We run blasting halls for customers and build our own equipment, and we need an overhead gantry sandblasting robot so nobody has to stand in the grit with a hose. Plan on 12 a year. The work is steel frames and tanks up to 9 m long, 6 m wide and 3 m high. The nozzles must reach anywhere over that floor area, down to 0.5 m from the floor, and pass over a 3 m piece. They have to get at tops, sides and the undersides of flanges. Long moves should run at 200 mm/s or better.

The standard hall is 15 m long with 9.5 m clear under the roof. It has four steel columns a side at 3.94 m centres, 9.02 m between column faces. Hang everything on those columns, 6 t in all at most, and keep the floor free for the work. Two blast hoses come from pots outside, 25 mm bore and 40 mm outside, at 7 bar. We use 8 mm nozzles now and may go to 12.5 mm, so allow for 300 N of jet reaction, plus 20 kg carried at the nozzles. Power is 400 V three-phase from a cabinet outside the hall. Grit rebounds everywhere, so electrics inside need IP65. The crew also wants tie-off points for hand lines on the bridge and on the trolley, good for a 500 N pull.

We're steel fabricators with a machine shop. Bar and box section come in 6 m lengths, and our boring head stops at about 100 mm; anything larger gets circle-milled, with more play. Our own crews put these up and repair them with a crane truck and hand tools.

**Design reasoning**

**What the hall asks for**

The nozzle tips must work at 0.5 m and also pass over a 3 m piece. I give the lift 3.5 m, which takes the tips of a straight arm from 0.35 m to 3.85 m above the floor. The worst side load is the 300 N of jet reaction at the bottom of that stroke, about 6 m below the rails. I estimate 3,250 kg of moving machine, of which the trolley with everything it carries is about 1,080 kg.

**Two girders, with the mast between them**

A single girder would carry the mast on one side, and its weight and the jets would twist the beam. With two girders 880 mm apart, the jets only shift load from one rail to the other: 300 N × 6.1 m / 0.88 m = 2.1 kN, against 5.3 kN of trolley weight on each. Rollers under the rail heads, set 0.3 mm clear, hold the trolley down in a hard stop.

Each girder is a 150 × 200 × 12 mm box section. Half the trolley at mid-span bends it about 8 mm, with 5.3 kN × 8.44 m / 4 = 11.2 kNm and 28 MPa. Its own load of about 100 kg/m and the jets' 2.1 kN bring that to about 24 kNm and 60 MPa, against 355 MPa at yield. The runways are welded I-beams, 174 mm deep. Two 10.3 kN wheels between brackets 3.94 m apart give about 47 MPa.

**A mast that folds under the roof**

One rigid tube would be simpler. At the lowest position it would need 3.67 m below its guide and 0.45 m inside it. Raised, its foot stands at 5.52 m, so its top would reach 9.64 m and hit the roof. I use three square tubes of 250, 210 and 170 mm with 6 mm walls.

A ball screw moves the middle tube. Two 6 mm ropes over sheaves on it move the inner tube twice as far, and two 4 mm ropes pull it down. The screw carries 105 kg + 2 × 228 kg, or 5.5 kN, plus twice the jets' 300 N: 6.1 kN against 13 kN rated. The sliders' friction adds up to about 5 kN at a coefficient of 0.3, which makes 11 kN.

At full extension the outer guide's sliders are 452 mm apart. The lower one comes near its highest load with the arm level and the jets firing outward, when the overhanging weight adds about 860 Nm: (300 N × 4.3 m + 860 Nm) / 0.452 m = 4.8 kN. On 1,840 mm² of acetal that is 2.6 MPa. Shims and set screws take up play and wear.

**Travel that grit can't make slip**

Driven wheels are the cheap way to move a bridge. If dust lowers their friction to 0.1, two wheels with 8 kN each hold 1.6 kN, but stopping 3,250 kg at 1 m/s² takes 3.3 kN. So bridge and trolley run on racks with the teeth down, and grit falls out. Two 1.5 kW servos give the bridge 8 kN. A 0.75 kW servo gives the trolley 2.5 kN, against 1.1 kN for the same stop. Wheels on one rail guide; those on the other have treads 10 mm wider than the rail head and float. Rubber scrapers clear the rails.

**The arm, joint by joint**

- Slew: the jets at 1.5 m ask 450 Nm. Servo, 150:1 gearbox and a 6:1 gear pair give 1,500 Nm. A tipping dog allows a full turn before it stops the mast.
- Shoulder, arm level and jets firing up: 45 kg at about 0.47 m, 33 kg at about 0.93 m, then 20 kg and 300 N at 1.38 m. That makes about 1,190 Nm against 1,200 Nm rated, before the weight of the hoses. It is the tightest axis.
- Elbow: about 380 Nm against 412 Nm, again without the hoses.
- Roll: the jets stand 101 mm off the axis, and the payload up to 139 mm with the wrist bent. They ask 300 N × 0.101 m + 196 N × 0.139 m = 58 Nm; it has 85 Nm.
- Wrist: 20 kg at 95 mm, and one jet firing alone at 55 mm, ask 27 Nm; it has 31 Nm.

Shoulder and elbow use cycloidal reducers whose own main bearings carry the arm. The roll and wrist motors sit in the forearm, near the elbow, so their weight has a short lever. The wrist's drive passes through the hollow roll unit to mitre gears in a sealed head.

**Hoses and cables outside and in**

Two 40 mm hoses can't go through a roll unit with a 21 mm bore, and blast hoses wear out. They hang outside, guided by eyes and wire lashings, and a worn one comes off without opening the arm. A festoon on the wall, towed from the first of the seven hoops over the bridge, carries the cable conduit. Another along the bridge carries the hoses and the trolley's feed. Two trays in the trolley box hold slack cable coils for the slew. Conduits and sealed distributors take power and signals down to the arm.

**What our shop makes**

At 12 a year nothing pays for a mould or a casting pattern.

- Frames are S355 plate, laser-cut, and sawn sections, welded and painted. Cut plate edges are ground blunt before painting: left sharp, they can cut a fitter's hands, and paint stays thin on them. Girders are 8.65 m long, so each is a 6 m length with 2.65 m butt-welded on.
- Seats that must line up are bored after welding. Those above 100 mm are circle-milled with 0.12 mm of play, and the slew gear gets dowels to centre it.
- Wheels, axles, shafts and spur gears are 42CrMo4, turned, and hobbed where they have teeth. The slew gear's blank is laser-cut.
- The folded covers are DC01, the reducers' seal rings and grease caps turned aluminium, the sliders milled acetal. Gaskets, wipers and scrapers are cut from sheet.
- The forearm cap is printed in PA12, which gives its rounded shape without a tool.

Servos, gearboxes, reducers, mitre gears, slewing ring, ball screw, rails, racks, ropes, festoon pulleys and nozzles are bought.

**Putting it up and keeping it going**

Brackets go on the columns first. Their slots give 10 mm either way along the wall and across the gauge, and shims level the runways. Then come rails and racks, carriages, girders, trolley, mast, hoops, arm and hoses. A travel drive, once unbolted, draws back 45 mm and comes down between two brackets. A hatch opens the trolley box, and a window at the mast's top gives access to ropes and grease nipple. For hand lines there is a 30 mm square bar on the left carriage, drilled for an M8 eye that the crew adds, and two posts on the trolley's lid, each with a welded eye.

**Check against the brief**

- 12 a year: met, with no dedicated moulds.
- Columns: met for the brackets, four a side at 3.94 m and 9.02 m over the backs of their wall plates. Missed for small fittings: the hose inlet sits on the wall between two columns, and the wall festoon's anchors and the supply box stand 90 to 110 mm off the end columns' centres. Bearers fixed to the columns must carry all of these, sized for the pull of the festoon wires, the hoses' included.
- Roof 9.5 m: met; the hoops top out at 8.53 m.
- Hall length 15 m: met; bridge, wire arms and hoses sweep about 13 m, and the arm stretched out level about 14 m.
- Floor free: the blast hoses' slack lies on it and drags along the inlet's wall as the bridge travels. Missed to that extent. The hoses need a wall festoon like the conduit's, with their inlet moved up to its end, above the runway, and wire and arms worked out for their weight.
- Area 9 × 6 m: met, with 10.85 m and 7.40 m of travel.
- Heights: met, with the tips at 0.35 m at the lowest and 3.85 m when passing over. The hose loops hang about 0.2 m lower.
- Tops, sides and undersides: the joint angles allow it. How the hoses follow slew, roll and wrist is to be tested, and whether their stiffness takes more than the wrist's 4 Nm of spare.
- 200 mm/s: met, with 300, 250 and 250 mm/s for bridge, trolley and lift.
- 20 kg and 300 N: missed. On estimated masses the shoulder has about 1% spare, and the hoses' weight uses that up: two at about 0.9 kg/m, each 2.4 m long with its loop, add 4.3 kg at about 1 m, or 42 Nm, which makes 1,230 Nm. It needs a stronger reducer, with shoulder plates and stop lugs enlarged to suit, and motor and worm gearbox checked again. Weigh the first arm, as the elbow has only 8% spare before the hoses. Its load with them must be worked out before release.
- 6 t: not shown yet. 5.25 t estimated, without the bearers, the hoses' wall festoon, the catch and the stronger reducer. These have 0.75 t left, and their masses must be worked out. The finished machine is then to be weighed.
- Two hoses at 7 bar: met in size, with 25 mm bore up to the nozzles, and by the nozzles' 12 bar; hoses and couplings must be ordered with a rating to match. 400 V: met by the motors' rating. The nozzle thread also takes larger nozzles.
- IP65: met by the ratings of motors, switches, boxes and plugs.
- Crane truck and hand tools: no lift exceeds the complete trolley's 1,080 kg. How the hoops go over the bridge, with under 1 m left below the roof, is still to be planned.
- Tie-offs at 500 N: met in the bar, with 48 MPa at worst; its eye isn't in the model yet and must be one rated for 500 N sideways. To be tested on the trolley: a post sees 98 MPa with the line tied to its eye, but the 6 mm lid bends under it too. A taut wire between the posts would pull them much harder with a line on its middle, so each post has an eye of its own.

Weak spots, all still open:

- The telescope has no fall catch. Either hoist rope alone carries the arm, 2.5 kN against about 20 kN at break, and switches stop the lift when one goes slack. But if the screw, its gearbox or its brake fails, the arm drops, so a catch on the outer tube must hold the middle one; its load has to be worked out.
- The slew drive's shelf is held by friction, which is marginal at peak torque. It needs dowels into its posts, fitted once the mesh is set.
- The girder rack's screws have 1 mm of room, less than drilling over that length may scatter, so some holes may need easing, unless the girder is drilled with the rack as its template.
- The slew dog's 0.5 mm end play is less than plate thickness varies, so it is fitted by hand until the drawing sizes its post from the measured plate.

The model below still lacks the bearers, the hoses' wall festoon with its inlet, the stronger reducer, the shelf's dowels, the tie-off bar's eye and the catch, and they hold up its release.

design.py (build123d, millimetres) builds the pieces and their assembly, and ends with product, the parts list, where each made piece names the folder of its shop programs. Its other words: bodies: what moves as one, the first standing still; joins: how the copies of a body hold; joints: a tree, each at 0 in the pose drawn; stops: copies that meet at the end of a range; couples: gears, screws, belts and cables; cables: drawn only; order: each copy with the way it comes from, and how far; show: about six seconds of the product at work; stands: false if it is held, hung or bolted down; mounted: what a wall, door or bench holds; carries: the load of its use; yearly: how many are made in a year; spec: the ratings, loads, sizes and flows of such a product; drives: what moves each axis; tools: tool points with their payload. Part 1 of 6:

FILE: design.py
"""Overhead gantry sandblasting robot: bridge, trolley, slew, telescopic lift, shoulder, elbow, roll and wrist."""
import math
from contextlib import contextmanager
from functools import cache
from types import SimpleNamespace as Size

from build123d import *


def ring(pcd, count, start=0):
    """Spots on a pitch circle."""
    turns = [math.radians(start + 360 * k / count) for k in range(count)]
    return [(pcd / 2 * math.cos(a), pcd / 2 * math.sin(a)) for a in turns]


def four(x, y):
    """A spot and its mirror images, anticlockwise."""
    return [(x, y), (-x, y), (-x, -y), (x, -y)]


# ---------------------------------------------------------------- standards
CLEAR = {4: 4.5, 5: 5.5, 6: 6.6, 8: 9, 10: 11, 12: 13.5, 20: 22}  # ISO 273 medium
PITCH = {4: 0.7, 5: 0.8, 6: 1, 8: 1.25, 10: 1.5, 12: 1.75}
CBORE = {4: 8, 6: 11, 8: 15, 10: 18, 12: 20}  # DIN 974
KEY = {14: (5, 9.3), 15: (5, 9.8), 17: (5, 10.8), 18: (6, 11.8), 19: (6, 12.3), 22: (6, 13.8), 25: (8, 15.8)}  # DIN 6885: width, hub depth from the axis
TIGHT, SNUG = 0.01, 0.02  # a shaft under a bearing, k6; a bore round a bearing or dowel, P7
CIRCLED = 0.12  # play of a seat too large for the boring head
KEY_L, LONG_KEY, KEY_DEPTH, END_TAP = 18, 22, 3, 15  # loose keys; tapped holes in shaft ends
SLIP, LEAD_IN = 0.04, 0.5  # play of a pilot, off the shaft; chamfer of seats and shaft ends
GASKET, THIN_GASKET = Size(t=5, gap=3.5, width=8), Size(t=3, gap=2)  # closed-cell foam, drawn at its free thickness

# ---------------------------------------------------------------- pose and travel
POSE = Size(slew=60, shoulder=5, elbow=-20, wrist=3)
LIFT = Size(up=1400, down=350)
SWING = Size(shoulder=(-125, 50), elbow=112.5, overrun=3)  # from plumb; the padded stops stand overrun beyond

# ---------------------------------------------------------------- runways (x along the rail, y toward the rack, z from the beam's top)
SPAN, MID_X = 8440, 2400
RUNWAY = Size(length=12000, mid_y=1050, top=5985, width=180, flange=12, web=8, web_h=150)
RUNWAY.depth = 2 * RUNWAY.flange + RUNWAY.web_h
RUNWAY.clips = [850 * k + d for k in range(-7, 8) for d in ((0,) if k else (-100, 100))]
RUNWAY.wall_clips = [s * (250 + 750 * k) for s in (-1, 1) for k in range(8)]  # between the rack's screws
RUNWAY.webs = 3  # butt-welded from lengths, staggered against the flanges' two
STIFFENER = Size(t=10, width=82, snipe=15, at=[-5800 + 850 * k for k in range(14)] + [-2070])
BRACKET = Size(at=[3940 * (k - 1.5) for k in range(4)], width=170, t=15, reach=275, height=450, nose=170, heel=425, web=10, strap=8, bend=20,
               shim=3, float=10, bolts=[(45, 55), (-45, -55)], anchors=[(x, z) for x in (-45, 45) for z in (-70, -190, -310)])
STOP = Size(t=20, width=110, height=150, buffer_z=120, vent=12)  # end stops
BUFFER = Size(d=50, length=40, stud=10)
MAGNET = Size(d=16, height=6, stud=6, stud_l=9)  # trips a travel switch 30 ahead of the buffer
RAIL = Size(height=90, foot=80, head=40, web=10, toe=8, toe_w=12, root=16, neck=54, chin=60, crown=6)  # GB/T 11264, 18 kg/m
CLIP = Size(length=50, height=20, y=50, back=68)
# The racks hang teeth down, so that grit falls out of them: under each runway's top flange, and on the front girder's inner face.
# Each 2 m length lies on its bed from end to end, with a screw every 250 and one 125 from each joint
RACK = Size(module=4, width=40, pitch_h=35, teeth=159, lengths=6, x=0, y=68, back=-RUNWAY.flange, backlash=0.3, tap=20)
CROSS_RACK = Size(module=2.5, width=25, pitch_h=27.5, teeth=254, lengths=4, x=100, back=-20, backlash=0.3, hole_z=12, sunk=9)
PINION = Size(r=50, bore=25, hub=45, recess=36, sunk=10)
TRAVEL_PINION, CROSS_PINION, SLEW_PINION = Size(width=40, length=55, sunk=PINION.sunk), Size(width=22, length=48, sunk=PINION.sunk), Size(length=40, sunk=0)
for rack in (RACK, CROSS_RACK):
    rack.length = rack.teeth * math.pi * rack.module
    rack.screws = [(k - (rack.lengths - 1) / 2) * rack.length + 250 * (n - 3.5) for k in range(rack.lengths) for n in range(8)]
    rack.pinion_z, rack.pinion = rack.back - rack.pitch_h - PINION.r, round(2 * PINION.r / rack.module)
MESH_SET = 3  # each travel drive moves so far up or down in its slots, to set the backlash
HANGER = Size(t=15, pad=6, half=110, low=-70, top=245, bolts=[(x, z) for x in (-80, 80) for z in (145, 215)])
CROSS_PLATE = Size(t=20, side=190, window=112, bolts=four(76, 74))

# ---------------------------------------------------------------- wheel sets and the beams that carry them
WHEEL = Size(d=200, flange=220, width=72, tread=42, floating=50, root=1, bore=40)  # one rail guides; the wheels on the other float, for the span's error
AXLE = Size(d=30, collar=48, collar_w=8, tight=0.08, shank=39, taper=12, z=RAIL.height + WHEEL.d / 2, slot=42)
UCF = Size(side=108, holes=83, base=13, boss=76, height=31, insert=46, length=40, grub=35.5)  # UCF206
BEAM = Size(plate=12, under=115)
CARRIAGE = Size(half=515, width=180, top=310, roof=8, wheel=400, ear=500, bolts=[(y, z) for y in (-50, 50) for z in (360, 460)], packer=4, box=(-100, 70))
BOGIE = Size(half=555, width=120, top=325, roof=12, wheel=440)  # the trolley's side beams
GUARD = Size(t=8, width=108, top=165, gap=2, side=7, hook=11, screws=[(-30, 150), (30, 150)], switch=(-42, 104))
BOGIE_GUARD = Size(t=20, leg=22, half=14)
SCRAPER = Size(width=60, top=113, t=5, press=0.3, screws=[(-15, 104), (15, 104)])
ROLLER = Size(d=30, width=14, hub=18, collar=6, stud=12, y=15, gap=0.3)  # runs under the rail's head and holds the trolley down

# ---------------------------------------------------------------- bridge
GIRDER = Size(width=150, height=200, wall=12, r=18, y=440, z=RUNWAY.top + CARRIAGE.top, length=SPAN + CARRIAGE.width + 30)
GIRDER.splice = 6000 - GIRDER.length / 2  # a stock length and an extension, butt-welded
GIRDER.top = GIRDER.z + GIRDER.height
GIRDER.clips = [-80 + 840 * k + d for k in range(-5, 6) for d in ((-62, 62) if abs(k) == 1 else (0,))]
CROSS_RACK.y = (GIRDER.width + CROSS_RACK.width) / 2
HOOP = Size(at=[1250 * k for k in range(-3, 4)], tube=60, wall=4, r=6, y=670, low=6345, high=8500, brace=50, brace_wall=3, knee=240)
FOOT = Size(width=140, height=80, t=10, bolt=51)
OUTRIGGER = Size(bar=30, length=330, y=45, z=300, eye=308)
WIRE_ARM = Size(z=200, eye=483, wall_eye=308, past=22)  # of the hoops' tube, for 5 kN in each festoon's wire
TOW_ARM = Size(t=10, eye=(-270, 270), hole=58, r=45, levels=(7950, 6700))  # on the first hoop's rear leg

# ---------------------------------------------------------------- trolley and slew
BOX = Size(x0=-310, x1=385, half=335, z0=6130, z1=7130, wall=10, floor=20, hole=440, glands=[(-212, 290), (-140, 290)], feed_gland=50, drains=four(280, 250), tow=(60, 300))
TOW_EYE = Size(ring=42, wire=12, height=26, collar=30)  # DIN 580, M12
TIE = Size(tube=60, wall=5, r=8)
LID = Size(t=6, hole=370, posts=[(-270, -300), (360, -110)], junction=(-60, 300), slot=(-240, 130, 265, 318))
LID.screws = [(x, s * (BOX.half - BOX.wall / 2)) for x in (-290, 175, 365) for s in (-1, 1)]
LID.top = BOX.z1 + LID.t
POST = Size(d=25, wall=3, length=220, eye=200)
POST_EYE = Size(t=8, width=40, reach=33, hole=22)
HATCH = Size(y=110, z=6445, width=440, height=590, t=2, lap=35, screws=four(202, 277) + [(-202, 0), (202, 0)], keyhole=10, lift=7)
HANDLE = Size(span=96, d=10, height=30, bend=10, z=225)
HANDLE.screws = [(s * HANDLE.span / 2, 0) for s in (-1, 1)]
SKIRT = Size(d=420, t=5, stretch=2, leads=(-150, 0), switch_leads=[(-131, y) for y in (44, 52, 60)])
CROSS_X = 250  # the trolley's pinion
SLEW = Size(od=500, race=424, bore=350, outer_h=35, inner_h=45, drop=38, outer_pcd=466, inner_pcd=380, bolts=12, sunk=13, seat=2)
SLEW.dowels = ring(SLEW.inner_pcd, 2, 15)  # they centre the gear on the ring
SLEW.dowel_float = 0.5  # the ring is ordered with a hole for one dowel and a radial slot, so much longer each way, for the other
SLEW_GEAR = Size(module=4, teeth=126, pinion=21, t=25, spacer=25, spacer_d=420, toward=45)
SLEW_GEAR.centres = SLEW_GEAR.module * (SLEW_GEAR.teeth + SLEW_GEAR.pinion) / 2
SHELF = Size(t=12, post=30, height=86, posts=[(0, -100), (98, 0), (0, 100)], switch=(-92, 0))
SLEW_GEAR.flag = (SLEW_GEAR.centres + SHELF.switch[0], 0)
DOG = Size(toward=225, r=300, t=20, width=24, nose=88, tail=70, hub=50, pivot=20, post=40, lift=4, swing=25, stop=55, pin=20, pin_r=225)
DOG.pin_at = ring(2 * DOG.pin_r, 1, DOG.toward - 180 + POSE.slew - SLEW_GEAR.toward)
TRAY = Size(t=3, hole=390, back=243, play=2, levels=(6655, 6935), rod=830, rods=[(-275, -60), (-275, 200), (350, 40), (-40, -300)])

# ---------------------------------------------------------------- mast (walls, guides
MAST_WALL, GAP, TRACK = 6, 14, 0.3  # TRACK is ground off each face of the sliding tubes
OUTER = Size(side=250, r=18, z0=5690, z1=8050, cap=20, screw_y=100)
MIDDLE = Size(side=210, r=15, z0=4200, z1=6460, cap=20, screw_y=82)
INNER = Size(side=170, r=15, z0=2720, z1=4940, cap=20, window=90)
FLANGE = Size(d=420, t=16, spigot=4, play=0.4, conduit=(-154, 0), gland=40, lead=(140, -80), drain=(0, 150))
# Conduits and cables, from the wall down to the arm
TRUNK_D, FEED_D, CONDUIT_D, BRANCH_D, FOOT_LEAD, ARM_LEAD = 50, 40, 32, 22, 15, 12
CLEAT = Size(width=20, lug=28, feed=(7110, 7600, 7870), conduit=6450)
COLLAR = Size(lip=15, flange=12, guide=25, screw=6, sunk=7, r=20, play=1.5, pocket=19, wiper=1.5, wipe=0.3, squeeze=0.2, free=10, retainer=3, slit=2)
# Four acetal sliders guide each stage's head and four its mouth. Shims set those at the head to the bore; set screws behind a gib take up the wear of those at the mouth.
SLIDER = Size(length=136, height=20, t=12, relief=44, floor=6, screws=[(-11, 0), (11, 0)], head_play=0.1, mouth_play=0.05)
SLIDER.shim = GAP + TRACK - SLIDER.t - SLIDER.head_play
GIB = Size(t=6, jacks=[(-46, 0), (46, 0)], dog=7, dog_l=5, z=14.5)
EYE = Size(t=10, length=130, height=70, holes=(36, 94), d=48, x=(95, -70), girder=(-1500, 462), feed=-1600)
# Two ropes hoist the inner stage, and two thinner ones pull it down against the guides' friction.
ROPE = Size(d=6, x=110, anchor=114.5, y=-80, skew=-10, stud=8, stud_l=100, thread=60, spare=9)
SHEAVE = Size(d=120, rim=132, width=18, height=75, bore=12, hub=24)
SHEAVE.keeper = SHEAVE.height + SHEAVE.rim / 2 + 4.5
SHEAVE.at = Pos(ROPE.x, ROPE.y, 0) * Rot(0, 0, ROPE.skew) * Pos(-SHEAVE.d / 2, 0, 0)
ROPE.inner = tuple((SHEAVE.at * Pos(-SHEAVE.d / 2, 0, 0)).position)[:2]
LUG = Size(t=10, width=44, height=158)
RETURN = Size(rope=4, d=80, rim=88, width=9, hub=26, hub_l=12, x=36, y=INNER.side / 2 + GAP / 2, z=32, eye_z=2160, eye_t=4, eye_l=55)
SLACK = Size(sleeve=12, sleeve_l=18, spring=16, wire=1.6, washer=1.6, flag=3, x=152, pin_y=-100, lobe=12, gap=1)  # the springs are 30 long when free
NUT_H = 6.8  # M8
WINDOW = Size(d=120, z=7955, cover=160, t=2, pcd=142)  # on the ropes, sheaves and ball nut at the top of the lift
VANE = Size(t=10, width=20, height=75)  # its top edge leaves the lower switch, and reaches the upper one, 30 ahead of the stop
OUTER.switch_y = -80  # beside the sliders, in the corner that has no rope
OUTER.switches = [MIDDLE.z1 + MIDDLE.cap + VANE.height + z for z in (30 - LIFT.down, LIFT.up - 30)]
BALL = Size(d=50, lead=20, nut=75, nut_l=130, flange=110, flange_t=16, collar=65, neck=40, journal=30, end=25, tip=8230, stop=12, stop_screws=ring(28, 3), buffer=20, stretch=2, nipple=100)
BALL.bolts = [p for a in (-30, 0, 30, 60) for p in ring(93, 2, a)]  # DIN 69051
BALL.z0 = MIDDLE.z1 - BALL.flange_t - LIFT.down - BALL.buffer
LOCK_NUT = Size(d=45, face=38, width=9)
THRUST = Size(height=70, pilot=70, spigot=5, throat=54, seat_z=10)
BREATHER = Size(d=80, height=55, hexagon=41, neck=10, stem=18, bore=25, at=(-98, 98))  # G1; the telescope draws its air through it, not past the wipers
MAST_FOOT = Size(side=230, t=12, plate=15, bolts=four(100, 55) + four(55, 100), dowels=[(-60, 0), (60, 0)])

# ---------------------------------------------------------------- bought drives
SERVO_60 = Size(side=60, pilot=50, spigot=3, shaft=14, reach=30, pcd=70, screw=5, flange=8, length=135, leads=(5, 5))
SERVO_80 = Size(side=80, pilot=70, spigot=3, shaft=19, reach=35, pcd=90, screw=6, flange=8, length=160, leads=(8, 6))
SERVO_130 = Size(side=130, pilot=110, spigot=6, shaft=22, reach=55, pcd=145, screw=8, flange=12, length=200, leads=(11, 6))
PLUG = Size(x=9, side=14, length=28, at=0.62)
ANGLE_BOX = Size(flange=190, t=12, pcd=165, pilot=80, spigot=6, body=120, height=140, axis=80, neck=90, face=120, shoulder=20, core=45, wheel=90, core_l=110, square=0)
TRAVEL_BOX = Size(**{**vars(ANGLE_BOX), "height": 127, "axis": 67, "shoulder": 8, "square": 140, "pinion": TRAVEL_PINION})
INLINE_BOX = Size(flange=150, t=12, pcd=132, pilot=80, spigot=35, body=112, height=132, shoulder=45, core=45, wheel=80, core_l=91.5, pinion=SLEW_PINION)
CROSS_BOX = Size(**{**vars(INLINE_BOX), "spigot": 6, "shoulder": 8, "pinion": CROSS_PINION})
WORM_BOX = Size(side=100, width=72, boss=116, boss_t=6, centres=40, top=78, face=95, bore=18, pcd=100, screws=10, worm=20, pilot=80, spigot=2.5)
PLANET = Size(d=52, flange=68, t=6, sunk=5, pcd=60, length=110, socket=26, core=28, carrier=42)
RV_125 = Size(od=221, flange=16, pilot=186, back=40, pcd=204, screw=8, out=150, face=35, nose=60, out_pcd=115, out_screw=12, out_n=8, seal=180, shaft=18, reach=114, cap_pcd=168, dish=2)
RV_42 = Size(od=159, flange=16, pilot=130, back=31, pcd=145, screw=6, out=100, face=35, nose=40, out_pcd=72, out_screw=10, out_n=6, seal=120, shaft=15, reach=128, cap_pcd=115, dish=11)
RV_BOLTS, SEAL_W, SEAL_SPIGOT, SEAL_RIM, SEAL_GRIP = 12, 12, 3, 5, 7
RV_SUN = Size(shaft=19, d=30, width=12)
GREASE = Size(t=6, spigot=3, wall=4, gasket=1, gap=0.85, seal=30, seal_w=7, throat=24, screws=8, plugs=ring(52, 2, 90))  # the caps that close the reducers' backs
WAVE = Size(od=110, flange=10, pilot=74, spigot=8, body=90, body_l=35, out=86, length=50, pcd=102, out_pcd=77, bolts=8, hub=36, stub=30, bore=21, stub_l=34)

# ---------------------------------------------------------------- arm (each joint: x across, y up the link, z along the axis toward the front)
SHOULDER = Size(x=-85, z=2525, r=135, top=168, side=200, neck=-20, chin=90, cheek=-30, front=104, back=-40, face=12, base=20, rim=5, end=12, sunk=6.5, skim=1, recess=4)
SHOULDER.inside = SHOULDER.front - SHOULDER.face - SHOULDER.back - SHOULDER.base
HOOD = Size(length=300, low=-137, front=95, t=2, base=8, screws=(100, 250), glands=[(250, -80), (250, -40)], inlets=(31, 59), inlet=30, strip=(160, 10), window=(-30, 118))
STALK = Size(width=50, t=10, x=45, y0=120, y1=400, box=315)
ARM = Size(length=740, hub=110, half=90, past=100, r=20, near=-74, plate=12, rim=5, depth=86.5, cover=4, pit=132, window=(76, 108),
           exits=[(22, -400), (54, -400)], entries=[(15, -130), (-15, -130)], strip=(0, -300))
ARM.posts = [(0, -824)] + [(s * x, y) for x, y in ((77, -680), (84, -400), (91, -130), (64, 64)) for s in (-1, 1)]
BOSS_H = 35
ARM_STOP = Size(r0=117, r1=133, half=9, t=25, toward=-55)  # one lug on the upper arm runs between two on the shoulder
ELBOW_STOP = Size(r0=62, r1=80, height=12, half=20, t=8)  # a finger on the hub runs between the ends of a crest on the seal ring
STOP_PAD = Size(width=16, height=12, t=5)
HOSE_HANGER = Size(length=190, width=16, t=3, eye=10, screw=8, lean=14)
BELT = Size(pitch=5, small=18, large=80, centres=227, width=15, t=2.5, pulley=18, hub=4)  # HTD 710-5M-15
IDLER = Size(d=40, hub=30, length=21, throw=8, screw=(47, 150))  # turned about its screw, it takes up 2.5 of belt
DRIVE_PLATE = Size(t=10, half=68, y0=-66, y1=268, posts=[(s * 58, y) for y in (-55, 190) for s in (-1, 1)])
SPACER = Size(af=10, stud=8, drive=50, cover=80, arm=90)
ELBOW_HOOD = Size(t=2, outline=[(-83, 95), (83, 95), (83, 125), (50, 308), (-50, 308), (-83, 125)], screws=[(-45, 175), (45, 175)])
ELBOW_HOOD.top = SPACER.cover + ELBOW_HOOD.t
SHIELD = Size(outline=[(-87, -88), (87, -88), (87, 95), (-87, 95)], slot=114, screws=[(-72, -73), (72, -73)], drain=30, drains=(-52, 0, 52))
HUB = Size(d=110, t=30)
FOREARM = Size(width=180, depth=120, wall=5, r=20, top=140, nose=-135, plate=12, length=640)
CAP = Size(height=48, round=16, screw_z=20, plugs=[(-49.5, -8), (-49.5, 24)], stem=20, plug=42)
TAB = Size(width=30, t=5, low=-20, high=30)
SPUR = Size(module=1.5, teeth=33, roll_w=10, swing_w=16, wheel_w=20, roll_z=-121, swing_z=-99, hub=26, wheel_hub=44, grub=5)
SPUR.centres = SPUR.module * SPUR.teeth
MOTOR_PLATE = Size(t=10, width=166, depth=96, posts=four(72, 40), dowels=[(50, 40), (-50, -40)])
CONE = Size(neck=89, rim=124, tip=90, band=(-9, -17), length=30, socket=8, pilot=3, grip=22, taps=20)
ROLL_SKIRT = Size(d=118, bore=112, length=52, web=4, play=0.4)
WRIST = Size(tube=60, wall=3.5, shaft=20, seat=17, top=15)
HEAD = Size(side=76, above=58, below=38, cavity=58, port=56, roof=37, socket=4, throat=30, pcd=66, r=4)
MITRE = Size(module=2.5, teeth=20, front=17, hub=38, hub_z=34, nose=22, mount=40)
WRIST_CAP = Size(flange=7, spigot=4, boss=52, end=68, throat=33, relief=42, groove=42.5, clip=1.75, seal=7, track=25)  # DIN 472
FORK = Size(t=30, x=55, y=101, back=64, seat=70, split=1, half=98, screw=36, ear=26, blend=7, arch=37, cap=42.5)
COUPLING = Size(d=58, sleeve=48, length=85, thread=50, thread_l=32, ledge=8)  # 50 mm coarse nozzle thread
NOZZLE = Size(length=110, inlet=25, throat=8, mouth=12, jacket=36, tip=30)
HOSE = Size(d=40, bore=25)
WIRE_D, BOX_LUG = 6, 4
PULLEY = Size(root=50, rim=60, width=14, axle=10, cheek=3, play=0.5, keeper=20, stem=16, drop=130, ring=6, pitch=46)
HOSE_PULLEYS = [(-330, 0.05), (215, 0.32), (390, 0.39), (620, 0.51)]
CABLE_PULLEYS = [(6500 - 675 * k, 0.05 + 0.085 * k) for k in range(8)]
WALL = Size(x=MID_X - SPAN / 2 - BRACKET.reach - BRACKET.t, wire_z=8300, box=(6850, 7600))
INLET = Size(y=RUNWAY.mid_y, width=300, height=300, t=12, thread=33.25, pitch=2.309, hexagon=14, ports=[(-45, 150), (45, 150)], anchors=[(x, z) for x in (-120, 120) for z in (30, 270)])
JUNCTION = Size(length=400, width=150, height=80, lug=212, pad=6, earth=(250, -40), earth_turn=180)
FOOT_BOX = Size(length=120, width=50, height=45, lug=72, pad=4)
STRIP = Size(length=110, width=40, height=36, lug=63, pad=0, earth=(30, -70), earth_turn=90)
EARTH = Size(t=2, ring=12, barrel=7, length=22, lead=28)
SWITCH = Size(d=12, length=55, short=35, out=4, gap=2)
B6902, B6003, B3203, B3206 = (15, 28, 7), (17, 35, 10), (17, 40, 17.5), (30, 62, 23.8)  # bore, outside, width


# ================================================================ features that many pieces share
def outline(points, plane=Plane.XY):
    """A sketch through corners (x, y) or (x, y, radius)."""
    ends = []
    for before, corner, after in zip([points[-1], *points], points, [*points[1:], points[0]]):
        here = Vector(corner[:2])
        if len(corner) == 2:
            ends.append((here, None, here))
            continue
        u, v = (Vector(before[:2]) - here).normalized(), (Vector(after[:2]) - here).normalized()
        half, r = math.radians(u.get_angle(v)) / 2, corner[2]
        ends.append((here + u * r / math.tan(half), here + (u + v).normalized() * (r / math.sin(half) - r), here + v * r / math.tan(half)))
    with BuildSketch(plane) as sketch:
        with BuildLine():
            for (start, crown, end), (following, _, _) in zip(ends, ends[1:] + ends[:1]):
                if crown is not None:
                    ThreePointArc(start, crown, end)
                if (following - end).length > 1e-5:
                    Line(end, following)
        make_face()
    return sketch.sketch


def slab(points, t, z=0, mode=Mode.ADD):
    """Extrudes an outline upward from z."""
    extrude(outline(points, Plane.XY.offset(z)), t, dir=(0, 0, 1), mode=mode)


def oblong(x0, x1, y0, y1, r=0):
    return [(x, y, r) if r else (x, y) for x, y in ((x0, y0), (x1, y0), (x1, y1), (x0, y1))]


def centred(width, height, r=0, at=(0, 0)):
    return oblong(at[0] - width / 2, at[0] + width / 2, at[1] - height / 2, at[1] + height / 2, r)


def disc(d, z0, z1, spots=((0, 0),), plane=Plane.XY, mode=Mode.ADD):
    """Cylinders along a plane's normal."""
    with Locations(*[plane.location * Pos(x, y, (z0 + z1) / 2) for x, y in spots]):
        Cylinder(d / 2, abs(z1 - z0), mode=mode)


def holes(d, z0, z1, spots=((0, 0),), plane=Plane.XY):
    disc(d, z0, z1, spots, plane, Mode.SUBTRACT)


def slots(d, reach, t, spots):
    """Through slots in which a screw moves by reach (x, y) either way."""
    for at in spots:
        slab(centred(d + 2 * reach[0], d + 2 * reach[1], d / 2, at), t, mode=Mode.SUBTRACT)


def sector(r0, r1, a0, a1, t, z=0, mode=Mode.ADD):
    """A part of a ring, from the angle a0 to a1."""
    revolve(outline(oblong(r0, r1, z, z + t), Plane.XZ.rotated((0, 0, a0))), Axis.Z, a1 - a0, mode=mode)


def turned(profile, mode=Mode.ADD):
    """Revolves corners (diameter, z) or (diameter, z, chamfer) about Z."""
    corners, points = [Vector(p[0] / 2, p[1]) for p in profile], []
    for k, (p, here) in enumerate(zip(profile, corners)):
        sides = (corners[k - 1], corners[(k + 1) % len(corners)])
        points += [here + (side - here).normalized() * p[2] for side in sides] if len(p) == 3 else [here]
    revolve(outline([(p.X, p.Y) for p in points], Plane.XZ), Axis.Z, mode=mode)


def lead_in(d, z, way, at=(0, 0), plane=Plane.XY):
    """Chamfers the mouth of a bore that opens at z toward way (1 or -1)."""
    with Locations(plane.location * Pos(*at, z - way * LEAD_IN / 2) * Rot(0, 90 - 90 * way, 0)):
        Cone(d / 2, d / 2 + LEAD_IN, LEAD_IN, mode=Mode.SUBTRACT)


def seat(d, z0, z1, at=(0, 0), plane=Plane.XY):
    """A fitted bore whose mouth, at z1, has a lead-in."""
    holes(d, z0, z1, [at], plane)
    lead_in(d, z1, 1 if z1 > z0 else -1, at, plane)


def hollow_section(width, height, wall, r, z0, z1, mitres=(0, 0)):
    """A box section along Z; a mitre moves its end by tan(angle) times x."""
    spare = width if any(mitres) else 0
    slab(centred(width, height, r), z1 - z0 + 2 * spare, z0 - spare)
    slab(centred(width - 2 * wall, height - 2 * wall, r - wall), z1 - z0 + 2 * spare, z0 - spare, Mode.SUBTRACT)
    for z, angle, keep in zip((z0, z1), mitres, (Keep.TOP, Keep.BOTTOM)) if spare else ():
        split(bisect_by=Plane((0, 0, z), z_dir=(-math.tan(math.radians(angle)), 0, 1)), keep=keep)


def keyway(bore, z0, z1, pair=False):
    """A hub's DIN 6885 keyway toward +X, or an opposite pair."""
    width, depth = KEY[bore]
    slab(oblong(-depth * pair, depth, -width / 2, width / 2), z1 - z0, z0, Mode.SUBTRACT)


def fitted_key(shaft, z0, z1):
    """The key that comes in a bought shaft, toward +X."""
    width, depth = KEY[shaft]
    slab(oblong(0, depth - 0.3, -width / 2, width / 2), z1 - z0, z0)


def key_seat(shaft, z, length, pair=False):
    """A shaft's DIN 6885 keyseat toward +X, or an opposite pair."""
    width = KEY[shaft][0] - SNUG  # P9
    for s in (1, -1)[:1 + pair]:
        extrude(outline(centred(width, length, width / 2, (0, z)), Plane.YZ.offset(s * (shaft / 2 - KEY_DEPTH))), width, dir=(s, 0, 0), mode=Mode.SUBTRACT)


def teeth(module, count, z0, z1):
    """An involute spur wheel, 20 degrees, with a tooth on +X."""
    pitch = module * count / 2
    base, root, tip = pitch * math.cos(math.radians(20)), pitch - 1.25 * module, pitch + module
    involute = lambda r: math.tan(math.acos(base / r)) - math.acos(base / r)
    flare = lambda r: 0.25 * max(base - r, 0)  # as the hob leaves the root
    half = lambda r: (math.pi * module / 2 - backlash(module)) / (2 * pitch) + involute(pitch) - involute(max(r, base)) + flare(r) / r
    start = max(base, root)
    at = lambda k, r, side: (r * math.cos(2 * math.pi * k / count + side * half(r)), r * math.sin(2 * math.pi * k / count + side * half(r)), z0)
    edges = []
    for k in range(count):
        for side in (-1, 1):
            edges += [Edge.make_line(at(k, root, side), at(k, base, side))] if root < base else []
            edges += [Edge.make_three_point_arc(at(k, start, side), at(k, (start + tip) / 2, side), at(k, tip, side))]
        edges += [Edge.make_three_point_arc(at(k, tip, -1), at(k, tip, 0), at(k, tip, 1)), Edge.make_line(at(k, root, 1), at(k + 1, root, -1))]
    extrude(Face(Wire(edges)), z1 - z0, dir=(0, 0, 1))


def backlash(module):
    return 0.06 * module


def inset(points, by, closed=True):
    """Corners moved to the left of their way; their radii follow."""
    out = []
    for k, p in enumerate(points):
        here = Vector(p[:2])
        ways = [(here - Vector(points[k - 1][:2])).normalized()] if closed or k else []
        ways += [(Vector(points[(k + 1) % len(points)][:2]) - here).normalized()] if closed or k < len(points) - 1 else []
        left = [Vector(-w.Y, w.X) for w in (ways[0], ways[-1])]
        moved = here + (left[0] + left[1]) * (by / (1 + left[0].dot(left[1])))
        out.append((moved.X, moved.Y, *[r - by for r in p[2:]]))
    return out


def band(path, t, width):
    """A strip bent to the left along its outer face."""
    slab(path + inset(path, t, closed=False)[::-1], width)


def tray_sides(points, t, open_sides):
    """For each side that folds up: where its bend starts and ends, and how far its wall reaches past these, to within 0.1 of the inside corner."""
    floor, inside = ([Vector(p) for p in inset(points, by)] for by in (2 * t, t))
    sides = {}
    for k in set(range(len(points))) - set(open_sides):
        n = (k + 1) % len(points)
        along = (floor[n] - floor[k]).normalized()
        reach = [t / 4 + (abs((inside[corner] - floor[corner]).dot(along)) - 0.1) * (other not in open_sides) for corner, other in ((k, (k - 1) % len(points)), (n, n))]
        sides[k] = Size(start=floor[k] + along * t / 4, end=floor[n] - along * t / 4, along=along, out=Vector(along.Y, -along.X), reach=reach)
    return sides


def tray(points, t, height, open_sides=()):
    """Sheet folded up from an anticlockwise outline at an inside radius of t. The walls meet edge to edge, and each corner is seal-welded from its relief to the rim."""
    slab(inset(points, 2 * t), t)
    path = [(0, 0), (2 * t, 0, 2 * t), (2 * t, height)]
    for side in tray_sides(points, t, open_sides).values():
        section, length = Plane(side.end, x_dir=side.out, z_dir=-side.along), (side.end - side.start).length
        extrude(outline(path + inset(path, t, closed=False)[::-1], section), length, dir=-side.along)
        extrude(outline(oblong(t, 2 * t, 2.25 * t, height), section.offset(-side.reach[1])), length + sum(side.reach), dir=-side.along)


ALONG_Y = Plane((0, 0, 0), x_dir=(1, 0, 0), z_dir=(0, -1, 0))  # spots are (x, z); depth runs toward -Y
ALONG_X = Plane.YZ  # spots are (y, z); depth runs toward +X


# ================================================================ runways
def make_wall_plate():
    with BuildPart() as part:
        slab(oblong(-BRACKET.width / 2, BRACKET.width / 2, -BRACKET.height, 0), BRACKET.t)
        slots(CLEAR[20], (BRACKET.float, 0), BRACKET.t, BRACKET.anchors)  # M20 into the building's columns
    return part.part


def make_bracket_seat():
    with BuildPart() as part:
        slab(oblong(-BRACKET.width / 2, BRACKET.width / 2, -RUNWAY.width / 2, BRACKET.reach), BRACKET.t)
        slots(CLEAR[12], (0, BRACKET.float), BRACKET.t, BRACKET.bolts)  # they set the gauge
    return part.part


def make_runway_shim():
    """Chosen in thickness to level the runway"""
    with BuildPart() as part:
        slab(centred(BRACKET.width, RUNWAY.width - 2 * BRACKET.float, 3), BRACKET.shim)
        holes(CLEAR[12], 0, BRACKET.shim, BRACKET.bolts)
    return part.part


STRAP = [(-RUNWAY.width / 2, -BRACKET.t), (-RUNWAY.width / 2, -BRACKET.nose, BRACKET.bend + BRACKET.strap), (BRACKET.reach - 6, -BRACKET.heel)]


def make_bracket_web():
    top, knee, heel = inset(STRAP, BRACKET.strap, closed=False)
    with BuildPart() as part:
        slab([top, knee, heel, (BRACKET.reach, heel[1]), (BRACKET.reach, -BRACKET.t)], BRACKET.web)
    return part.part


def make_bracket_strap():
    with BuildPart() as part:
        band(STRAP, BRACKET.strap, BRACKET.width)
    return part.part


def make_lower_flange():
    with BuildPart() as part:
        slab(oblong(0, RUNWAY.length / 2, -RUNWAY.width / 2, RUNWAY.width / 2), RUNWAY.flange)
        holes(CLEAR[12], 0, RUNWAY.flange, [(at + x, y) for at in BRACKET.at for x, y in BRACKET.bolts if at > 0])
    return part.part


def make_upper_flange():
    with BuildPart() as part:
        slab(oblong(0, RUNWAY.length / 2, -RUNWAY.width / 2, RUNWAY.width / 2), RUNWAY.flange)
        holes(12, 0, RUNWAY.flange, [(x, -CLIP.y) for x in RUNWAY.clips if x > 0])
        holes(12, 0, RUNWAY.flange, [(x, CLIP.y) for x in RUNWAY.wall_clips if x > 0])
        holes(CLEAR[10], 0, RUNWAY.flange, [(x, RACK.y) for x in RACK.screws if x > 0])
    return part.part


def make_runway_web():
    with BuildPart() as part:
        slab(centred(RUNWAY.length / RUNWAY.webs, RUNWAY.web), RUNWAY.web_h)
    return part.part


def make_stiffener():
    w, h, c = STIFFENER.width, RUNWAY.web_h, STIFFENER.snipe
    with BuildPart() as part:
        slab([(c, 0), (w, 0), (w, h), (c, h), (0, h - c), (0, c)], STIFFENER.t)
    return part.part


def end_stop(width, depth):
    """Closes a beam's end, and carries the buffer and the travel switch's magnet."""
    w, s = width / 2, STOP.width / 2
    with BuildPart() as part:
        slab([(-w, -depth), (w, -depth), (w, 0), (s, w - s), (s, STOP.height, 15), (-s, STOP.height, 15), (-s, w - s), (-w, 0)], STOP.t)
        holes(BUFFER.stud, 0, STOP.t, [(0, STOP.buffer_z)])
        holes(MAGNET.stud, 0, STOP.t, [(side * GUARD.switch[0], GUARD.switch[1]) for side in (-1, 1)])
        holes(STOP.vent, 0, STOP.t, [(s / 2, -depth / 2)])
    return part.part


def make_runway_stop():
    return end_stop(RUNWAY.width, RUNWAY.depth)


def make_inlet_plate():
    """Where the blast hoses come through the wall"""
    with BuildPart() as part:
        slab(oblong(-INLET.width / 2, INLET.width / 2, 0, INLET.height, 5), INLET.t)
        holes(INLET.thread, 0, INLET.t, INLET.ports)  # G1
        holes(CLEAR[12], 0, INLET.t, INLET.anchors)
    return part.part


def make_rail_clip():
    nose = RAIL.foot / 2 - RAIL.toe_w
    with BuildPart() as part:
        slab(oblong(-CLIP.length / 2, CLIP.length / 2, -CLIP.back, -nose), CLIP.height)
        slab(oblong(-CLIP.length / 2, CLIP.length / 2, -RAIL.foot / 2, -nose), RAIL.toe, mode=Mode.SUBTRACT)
        holes(CLEAR[12], 0, CLIP.height, [(0, -CLIP.y)])
    return part.part


# ================================================================ wheel sets
def flanged_wheel(tread):
    w, t = WHEEL.width / 2, tread / 2
    with BuildPart() as part:
        turned([(WHEEL.bore, -w, 1), (WHEEL.flange, -w, 2), (WHEEL.flange, -t), (WHEEL.d, -t), (WHEEL.d, t), (WHEEL.flange, t), (WHEEL.flange, w, 2), (WHEEL.bore, w, 1)])
        fillet([edge for edge in part.edges().filter_by(GeomType.CIRCLE) if abs(edge.radius - WHEEL.d / 2) < 0.01], WHEEL.root)
    return part.part


def make_guide_wheel():
    return flanged_wheel(WHEEL.tread)


def make_floating_wheel():
    return flanged_wheel(WHEEL.floating)


def axle(beam):
    """It keeps its full section up to the bearings and tapers to the journals, where the bending is least."""
    face, w, journal, press = beam.width / 2, WHEEL.width / 2, AXLE.d - 0.02, WHEEL.bore + AXLE.tight
    end, neck, collar = face + UCF.length, face - AXLE.taper, w + AXLE.collar_w
    with BuildPart() as part:
        turned([(0, -end), (journal, -end, 1), (journal, -face), (AXLE.shank, -neck), (AXLE.shank, -collar), (AXLE.collar, -collar), (AXLE.collar, -w),
                (press, -w), (press, w - 1), (AXLE.shank, w + 2), (AXLE.shank, neck), (journal, face), (journal, end, 1), (0, end)])
    return part.part


def make_bridge_axle():
    return axle(CARRIAGE)


def make_trolley_axle():
    return axle(BOGIE)


def bearing_bolts(beam):
    return [(s * beam.wheel + x, AXLE.z + z) for s in (-1, 1) for x, z in four(UCF.holes / 2, UCF.holes / 2)]


def beam_side(beam):
    """A side plate whose axle slots open downward."""
    slab(oblong(-beam.half, beam.half, BEAM.under, beam.top - beam.roof), BEAM.plate)
    for x in (-beam.wheel, beam.wheel):
        slab(oblong(x - AXLE.slot / 2, x + AXLE.slot / 2, 0, AXLE.z + AXLE.slot / 2, AXLE.slot / 2), BEAM.plate, mode=Mode.SUBTRACT)
    holes(10, 0, BEAM.plate, bearing_bolts(beam))


def guard_plate(leg, t, screw):
    """Meets the buffer and carries the rail's scraper; its leg reaches down beside the rail."""
    w, over = GUARD.width / 2, RAIL.height + GUARD.gap
    slab([(w, over), (w, GUARD.top, 6), (-w, GUARD.top, 6), *leg, (-RAIL.head / 2 - GUARD.side, over)], t)
    holes(CLEAR[screw], 0, t, GUARD.screws)
    holes(5, 0, t, SCRAPER.screws)
    holes(SWITCH.d, 0, t, [GUARD.switch])  # M12 x 1


def make_rail_guard():
    """The bridge's, which hooks under the rail's head."""
    under = RAIL.neck
    with BuildPart() as part:
        guard_plate([(-GUARD.width / 2, under - 14, 6), (-GUARD.hook, under - 14), (-GUARD.hook, under), (-RAIL.head / 2 - GUARD.side, under)], GUARD.t, 8)
    return part.part


ROLLER.slope = (RAIL.chin - RAIL.neck) / ((RAIL.head - RAIL.web) / 2)
ROLLER.out, ROLLER.down = Vector(-1, ROLLER.slope).normalized(), Vector(-ROLLER.slope, -1).normalized()
ROLLER.seat = (Vector(-ROLLER.y, RAIL.neck + (ROLLER.y - RAIL.web / 2) * ROLLER.slope, BOGIE_GUARD.t / 2)
               + ROLLER.down * (ROLLER.d / 2 + ROLLER.gap) + ROLLER.out * (ROLLER.width / 2 + ROLLER.collar))
ROLLER_SEAT = Plane(ROLLER.seat, x_dir=(0, 0, 1), z_dir=-ROLLER.out)


def make_trolley_guard():
    """The trolley's, whose leg stands square to the underside of the rail's head and carries a counter-roller."""
    g = BOGIE_GUARD
    top = (-ROLLER.seat.X - RAIL.head / 2 - GUARD.side) / ROLLER.down.X
    leg = [ROLLER.seat + ROLLER.out * out + ROLLER.down * down for out, down in ((g.leg, -g.half), (g.leg, g.half), (0, g.half), (0, top))]
    with BuildPart() as part:
        guard_plate([(-GUARD.width / 2, RAIL.height), *[(p.X, p.Y) for p in leg]], g.t, 10)
        holes(ROLLER.stud, -g.leg, 0, plane=ROLLER_SEAT)  # M12 x 1.5
    return part.part


def make_rail_scraper():
    with BuildPart() as part:
        slab(oblong(-SCRAPER.width / 2, SCRAPER.width / 2, RAIL.height - SCRAPER.press, SCRAPER.top), SCRAPER.t)
        holes(CLEAR[5], 0, SCRAPER.t, SCRAPER.screws)
    return part.part


# ================================================================ bridge
def lugs(box, at, upright=False):
    """The two fixing holes of a junction box."""
    return [(at[0], at[1] + s * box.lug) if upright else (at[0] + s * box.lug, at[1]) for s in (-1, 1)]


def moved(spots, at):
    return [(x + at[0], y + at[1]) for x, y in spots]


def make_carriage_side():
    with BuildPart() as part:
        beam_side(CARRIAGE)
    return part.part


def make_carriage_drive_side():
    """The wall side, which carries the travel drive"""
    with BuildPart() as part:
        beam_side(CARRIAGE)
        holes(12, 0, BEAM.plate, HANGER.bolts)
    return part.part


def make_hanger_pad():
    with BuildPart() as part:
        slab(oblong(-HANGER.half, HANGER.half, BEAM.under, HANGER.top, 8), HANGER.pad)
        holes(CLEAR[12], 0, HANGER.pad, HANGER.bolts)
    return part.part


def make_drive_hanger():
    """Reaches down past the runway's flange. Unbolted, the whole drive draws back 45 and comes down between two brackets."""
    at = (0, RACK.pinion_z)
    with BuildPart() as part:
        slab(oblong(-HANGER.half, HANGER.half, RACK.pinion_z + HANGER.low, HANGER.top, 8), HANGER.t)
        slots(CLEAR[12], (0, MESH_SET), HANGER.t, HANGER.bolts)
        seat(TRAVEL_BOX.pilot, HANGER.t, 0, at)
        holes(10, 0, HANGER.t, moved(ring(TRAVEL_BOX.pcd, 4, 45), at))
    return part.part


def make_carriage_roof():
    with BuildPart() as part:
        slab(centred(2 * CARRIAGE.half, CARRIAGE.width), CARRIAGE.roof)
        holes(6, 0, CARRIAGE.roof, lugs(JUNCTION, CARRIAGE.box) + moved([JUNCTION.earth], CARRIAGE.box))
    return part.part


def make_carriage_end():
    with BuildPart() as part:
        slab(oblong(-CARRIAGE.width / 2, CARRIAGE.width / 2, BEAM.under, CARRIAGE.ear), BEAM.plate)
        holes(CLEAR[12], 0, BEAM.plate, CARRIAGE.bolts)
        holes(8, 0, BEAM.plate, GUARD.screws)
    return part.part


def make_girder_cleat():
    with BuildPart() as part:
        slab(oblong(-CARRIAGE.width / 2, CARRIAGE.width / 2, CARRIAGE.top, CARRIAGE.ear), BEAM.plate)
        holes(CLEAR[12], 0, BEAM.plate, CARRIAGE.bolts)
    return part.part


def make_girder_packer():
    """Chosen in thickness and pushed in once the girder lies in its fork"""
    with BuildPart() as part:
        slab(oblong(-CARRIAGE.width / 2, CARRIAGE.width / 2, CARRIAGE.top + GIRDER.r, CARRIAGE.ear, 3), CARRIAGE.packer)
        holes(CLEAR[12], 0, CARRIAGE.packer, CARRIAGE.bolts)
    return part.part


def girder(outward, x0, x1):
    """Along X, with its top on z = 0; the hoops stand on the side outward."""
    w, lift = GIRDER.width / 2, CARRIAGE.top + GIRDER.height
    with BuildPart() as part:
        for less, mode in ((0, Mode.ADD), (GIRDER.wall, Mode.SUBTRACT)):
            section = centred(GIRDER.width - 2 * less, GIRDER.height - 2 * less, GIRDER.r - less, (0, -GIRDER.height / 2))
            extrude(outline(section, Plane.YZ.offset(x0)), x1 - x0, dir=(1, 0, 0), mode=mode)
        holes(12, -GIRDER.wall, 0, [(x, s * CLIP.y) for x in GIRDER.clips for s in (-1, 1)])
        if outward < 0:
            holes(8, -w, 0, [(CROSS_RACK.x + x, CROSS_RACK.back - CROSS_RACK.hole_z) for x in CROSS_RACK.screws], ALONG_Y)
        holes(12, -w, w, [(s * SPAN / 2 + x, z - lift) for s in (-1, 1) for x, z in CARRIAGE.bolts], ALONG_Y)
        holes(12, 0, -outward * w, [(x + s * FOOT.bolt, HOOP.low - GIRDER.top) for x in HOOP.at for s in (-1, 1)], ALONG_Y)
    return part.part


def make_front_girder():
    return girder(-1, -GIRDER.length / 2, GIRDER.splice)


def make_front_extension():
    return girder(-1, GIRDER.splice, GIRDER.length / 2)


def make_rear_girder():
    return girder(1, -GIRDER.length / 2, GIRDER.splice)


def make_rear_extension():
    return girder(1, GIRDER.splice, GIRDER.length / 2)


def make_girder_stop():
    return end_stop(GIRDER.width, GIRDER.height)


HOOP.leg, HOOP.stub = HOOP.high - HOOP.low, HOOP.y - GIRDER.y - GIRDER.width / 2 - FOOT.t
HOOP.brace_l = HOOP.knee * math.sqrt(2)


def make_hoop_leg():
    with BuildPart() as part:
        hollow_section(HOOP.tube, HOOP.tube, HOOP.wall, HOOP.r, 0, HOOP.leg, (45, -45))
    return part.part


def make_hoop_top():
    with BuildPart() as part:
        hollow_section(HOOP.tube, HOOP.tube, HOOP.wall, HOOP.r, 0, 2 * HOOP.y, (45, -45))
    return part.part


def make_hoop_stub():
    with BuildPart() as part:
        hollow_section(HOOP.tube, HOOP.tube, HOOP.wall, HOOP.r, 0, HOOP.stub, (45, 0))
    return part.part


def make_hoop_brace():
    with BuildPart() as part:
        hollow_section(HOOP.brace, HOOP.brace, HOOP.brace_wall, HOOP.r, 0, HOOP.brace_l, (45, -45))
    return part.part


def make_hoop_foot():
    with BuildPart() as part:
        slab(centred(FOOT.width, FOOT.height, 5), FOOT.t)
        holes(CLEAR[12], 0, FOOT.t, [(-FOOT.bolt, 0), (0, 0), (FOOT.bolt, 0)])  # the middle one vents the hoop
    return part.part


def make_outrigger():
    with BuildPart() as part:
        slab(centred(OUTRIGGER.bar, OUTRIGGER.bar), OUTRIGGER.length)
        holes(CLEAR[ROPE.stud], -OUTRIGGER.bar / 2, OUTRIGGER.bar / 2, [(0, OUTRIGGER.eye)], ALONG_X)
    return part.part


def wire_arm(eye):
    with BuildPart() as part:
        hollow_section(HOOP.tube, HOOP.tube, HOOP.wall, HOOP.r, 0, eye + WIRE_ARM.past)
        holes(CLEAR[ROPE.stud], -HOOP.tube, HOOP.tube, [(0, eye)], ALONG_X)
    return part.part


def make_wire_arm():
    return wire_arm(WIRE_ARM.eye)


def make_wall_arm():
    return wire_arm(WIRE_ARM.wall_eye)


def make_tow_arm():
    """Holds the wall festoon's conduit above the runway, and tows it."""
    a, w = TOW_ARM, HOOP.tube / 2 - HOOP.r
    with BuildPart() as part:
        slab([(-w, 0), (w, 0), (w, a.r), (a.eye[0] + a.r / 2, a.eye[1] + a.r, a.r), (a.eye[0] - a.r, a.eye[1] + a.r, a.r), (a.eye[0] - a.r, a.eye[1] - a.r / 2, a.r)], a.t)
        holes(a.hole, 0, a.t, [a.eye])
    return part.part


# ================================================================ trolley
def make_bogie_side():
    with BuildPart() as part:
        beam_side(BOGIE)
    return part.part


def make_bogie_roof():
    with BuildPart() as part:
        slab(centred(2 * BOGIE.half, BOGIE.width), BOGIE.roof)
    return part.part


def make_bogie_end():
    with BuildPart() as part:
        slab(oblong(-BOGIE.width / 2, BOGIE.width / 2, BEAM.under, BOGIE.top), BEAM.plate)
        holes(10, 0, BEAM.plate, GUARD.screws)
    return part.part


TIE.length = 2 * GIRDER.y - BOGIE.width


def make_trolley_tie():
    with BuildPart() as part:
        hollow_section(TIE.tube, TIE.tube, TIE.wall, TIE.r, 0, TIE.length)
    return part.part

def make_box_floor():
    with BuildPart() as part:
        slab(oblong(BOX.x0, BOX.x1, -BOX.half, BOX.half), BOX.floor)
        holes(BOX.hole, 0, BOX.floor)
        seat(SLEW.od + CIRCLED, SLEW.seat, 0)
        holes(12, 0, BOX.floor, ring(SLEW.outer_pcd, SLEW.bolts) + [BOX.tow] + TRAY.rods)
        holes(BOX.feed_gland, 0, BOX.floor, BOX.glands[:1])  # M50 x 1.5
        holes(20, 0, BOX.floor, BOX.glands[1:])  # M20 x 1.5
        holes(CLEAR[6], 0, BOX.floor, BOX.drains)  # drains, which also hold it on the mill
    return part.part


BOX.height, BOX.inside = BOX.z1 - BOX.z0 - BOX.floor, BOX.half - BOX.wall
BOX.base = BOX.z0 + BOX.floor
CROSS_AT = (CROSS_X, GIRDER.top + CROSS_RACK.pinion_z - BOX.base)


def box_side():
    slab(oblong(BOX.x0, BOX.x1, 0, BOX.height), BOX.wall)
    holes(5, -BOX.height, 14 - BOX.height, [(x, BOX.wall / 2) for x, y in LID.screws if y > 0], ALONG_Y)


def make_box_front():
    with BuildPart() as part:
        box_side()
        holes(CROSS_PLATE.window, 0, BOX.wall, [CROSS_AT])
        holes(10, 0, BOX.wall, moved(CROSS_PLATE.bolts, CROSS_AT))
    return part.part


def make_cross_plate():
    p = CROSS_PLATE
    with BuildPart() as part:
        slab(centred(p.side, p.side, 8), p.t)
        slots(CLEAR[10], (0, MESH_SET), p.t, p.bolts)
        seat(CROSS_BOX.pilot, 0, p.t)
        holes(8, 0, p.t, ring(CROSS_BOX.pcd, 4, 45))
    return part.part


def make_box_back():
    with BuildPart() as part:
        box_side()
    return part.part


def make_box_end():
    with BuildPart() as part:
        slab(oblong(-BOX.inside, BOX.inside, 0, BOX.height), BOX.wall)
    return part.part


def make_box_hatch_end():
    centre = (HATCH.y, HATCH.z - BOX.base)
    with BuildPart() as part:
        slab(oblong(-BOX.inside, BOX.inside, 0, BOX.height), BOX.wall)
        slab(centred(HATCH.width - 2 * HATCH.lap, HATCH.height - 2 * HATCH.lap, 30, centre), BOX.wall, mode=Mode.SUBTRACT)
        holes(5, 0, BOX.wall, moved(HATCH.screws, centre))
    return part.part


def make_hatch():
    """It hangs by keyholes on its two upper screws until it is lifted off"""
    with BuildPart() as part:
        slab(centred(HATCH.width, HATCH.height, 5), HATCH.t)
        holes(CLEAR[5], 0, HATCH.t, HATCH.screws[2:] + moved(HANDLE.screws, (0, HANDLE.z)))
        slots(CLEAR[5], (0, HATCH.lift / 2), HATCH.t, moved(HATCH.screws[:2], (0, -HATCH.lift / 2)))
        holes(HATCH.keyhole, 0, HATCH.t, moved(HATCH.screws[:2], (0, -HATCH.lift)))
    return part.part


def make_box_lid():
    with BuildPart() as part:
        slab(oblong(BOX.x0, BOX.x1, -BOX.half, BOX.half, 3), LID.t)
        holes(LID.hole, 0, LID.t)
        holes(CLEAR[5], 0, LID.t, LID.screws)
        slab(oblong(*LID.slot, 8), LID.t, mode=Mode.SUBTRACT)  # the cables rise into the junction box
        holes(6, 0, LID.t, lugs(JUNCTION, LID.junction) + moved([JUNCTION.earth], LID.junction))
    return part.part


def make_tow_post():
    with BuildPart() as part:
        disc(POST.d, 0, POST.length)
        holes(POST.d - 2 * POST.wall, 0, POST.length)
    return part.part


def make_post_eye():
    """Slips over a post and is welded round it, for a hand line"""
    e, r = POST_EYE, POST_EYE.width / 2
    with BuildPart() as part:
        slab(oblong(-r, e.reach + r, -r, r, r), e.t)
        holes(POST.d + 0.2, 0, e.t)
        holes(e.hole, 0, e.t, [(e.reach, 0)])
    return part.part


def make_mast_skirt():
    """Stretched over the mast, it turns with it and sweeps the lid."""
    side = OUTER.side - SKIRT.stretch
    with BuildPart() as part:
        disc(SKIRT.d, 0, SKIRT.t)
        slab(centred(side, side, OUTER.r - SKIRT.stretch / 2), SKIRT.t, mode=Mode.SUBTRACT)
        holes(BRANCH_D, 0, SKIRT.t, [SKIRT.leads])
        holes(4, 0, SKIRT.t, SKIRT.switch_leads)
    return part.part


def make_shelf_post():
    with BuildPart() as part:
        turned([(0, 0), (SHELF.post, 0), (SHELF.post, SHELF.height, 1), (0, SHELF.height)])
        holes(10, SHELF.height - 26, SHELF.height)
    return part.part


def make_slew_shelf():
    (_, side), (nose, _), back = SHELF.posts[2], SHELF.posts[1], SHELF.switch[0] - 16
    with BuildPart() as part:
        slab([(back, -40, 20), (0, -side - 34, 30), (nose + 36, 0, 30), (0, side + 34, 30), (back, 40, 20)], SHELF.t)
        seat(INLINE_BOX.pilot, 0, SHELF.t)
        holes(8, 0, SHELF.t, ring(INLINE_BOX.pcd, 4, 45))
        holes(CLEAR[12], 0, SHELF.t, SHELF.posts)  # wide for M10, to set the mesh
        holes(SWITCH.d, 0, SHELF.t, [SHELF.switch])  # M12 x 1
    return part.part


def make_slew_gear():
    with BuildPart() as part:
        teeth(SLEW_GEAR.module, SLEW_GEAR.teeth, 0, SLEW_GEAR.t)
        holes(SLEW.bore, 0, SLEW_GEAR.t)
        holes(CLEAR[12], 0, SLEW_GEAR.t, ring(SLEW.inner_pcd, SLEW.bolts, 15))
        holes(8, 0, SLEW_GEAR.t, [SLEW_GEAR.flag])
        holes(8 - SNUG, 0, SLEW_GEAR.t, ring(SLEW.inner_pcd, 2, 15 + POSE.slew - SLEW_GEAR.toward))
        holes(DOG.pin - SNUG, 0, SLEW_GEAR.t, DOG.pin_at)
    return part.part


def make_slew_spacer():
    with BuildPart() as part:
        disc(SLEW_GEAR.spacer_d, 0, SLEW_GEAR.spacer)
        holes(SLEW.bore, 0, SLEW_GEAR.spacer)
        holes(CLEAR[12], 0, SLEW_GEAR.spacer, ring(SLEW.inner_pcd, SLEW.bolts))
        holes(CLEAR[8], 0, SLEW_GEAR.spacer, SLEW.dowels)  # the dowels pass freely, from the gear into the ring
    return part.part


def make_slew_dog():
    """The gear's pin tips it over from either side, so the mast has its full turn and stops 3 degrees beyond. Its round nose lets the pin tip it back."""
    w = DOG.width / 2
    with BuildPart() as part:
        slab([(-DOG.nose, -w, w), (DOG.tail, -w, 4), (DOG.tail, w, 4), (-DOG.nose, w, w)], DOG.t)
        disc(DOG.hub, 0, DOG.t)
        holes(DOG.pivot, 0, DOG.t)
    return part.part


SLEW.top = BOX.z0 + SLEW.seat
SLEW.z = SLEW.top - SLEW.drop
SLEW_GEAR.z = SLEW.z + SLEW.inner_h + SLEW_GEAR.spacer
DOG.z = SLEW_GEAR.z + SLEW_GEAR.t + DOG.lift - BOX.base
DOG.top = DOG.z + DOG.t + 0.5


def make_dog_post():
    with BuildPart() as part:
        turned([(0, 0), (DOG.post, 0), (DOG.post, DOG.z), (DOG.pivot - 0.1, DOG.z), (DOG.pivot - 0.1, DOG.top, LEAD_IN), (0, DOG.top)])
        holes(10, DOG.top - 26, DOG.top)
    return part.part


def make_cable_tray():
    """Carries a slew coil clear of the drives and the gear."""
    inside = BOX.wall + TRAY.play
    with BuildPart() as part:
        slab(oblong(BOX.x0 + inside, BOX.x1 - inside, inside - BOX.half, TRAY.back, 15), TRAY.t)
        holes(TRAY.hole, 0, TRAY.t)
        holes(CLEAR[12], 0, TRAY.t, TRAY.rods)
    return part.part


def keyed_bore(bore, length):
    holes(bore, 0, length)
    lead_in(bore, 0, -1)
    lead_in(bore, length, 1)
    keyway(bore, 0, length)


def make_slew_pinion():
    with BuildPart() as part:
        teeth(SLEW_GEAR.module, SLEW_GEAR.pinion, 0, SLEW_PINION.length)
        keyed_bore(PINION.bore, SLEW_PINION.length)
    return part.part


def rack_pinion(rack, size):
    with BuildPart() as part:
        teeth(rack.module, rack.pinion, 0, size.width)
        disc(PINION.hub, size.width, size.length)
        keyed_bore(PINION.bore, size.length)
        holes(PINION.recess, 0, size.sunk)
    return part.part


def make_travel_pinion():
    return rack_pinion(RACK, TRAVEL_PINION)


def make_cross_pinion():
    return rack_pinion(CROSS_RACK, CROSS_PINION)


# ================================================================ mast
def opposite(x, y):
    return [(x, y), (-x, -y)]


def track_half(stage):
    """From the mast's axis to a sliding tube's ground faces."""
    return stage.side / 2 - TRACK


FACES = [Plane(Rot(0, 0, 90 * k) * Plane.YZ.location) for k in range(4)]  # +X, +Y, -X, -Y: spots are (across, z), depth runs outward
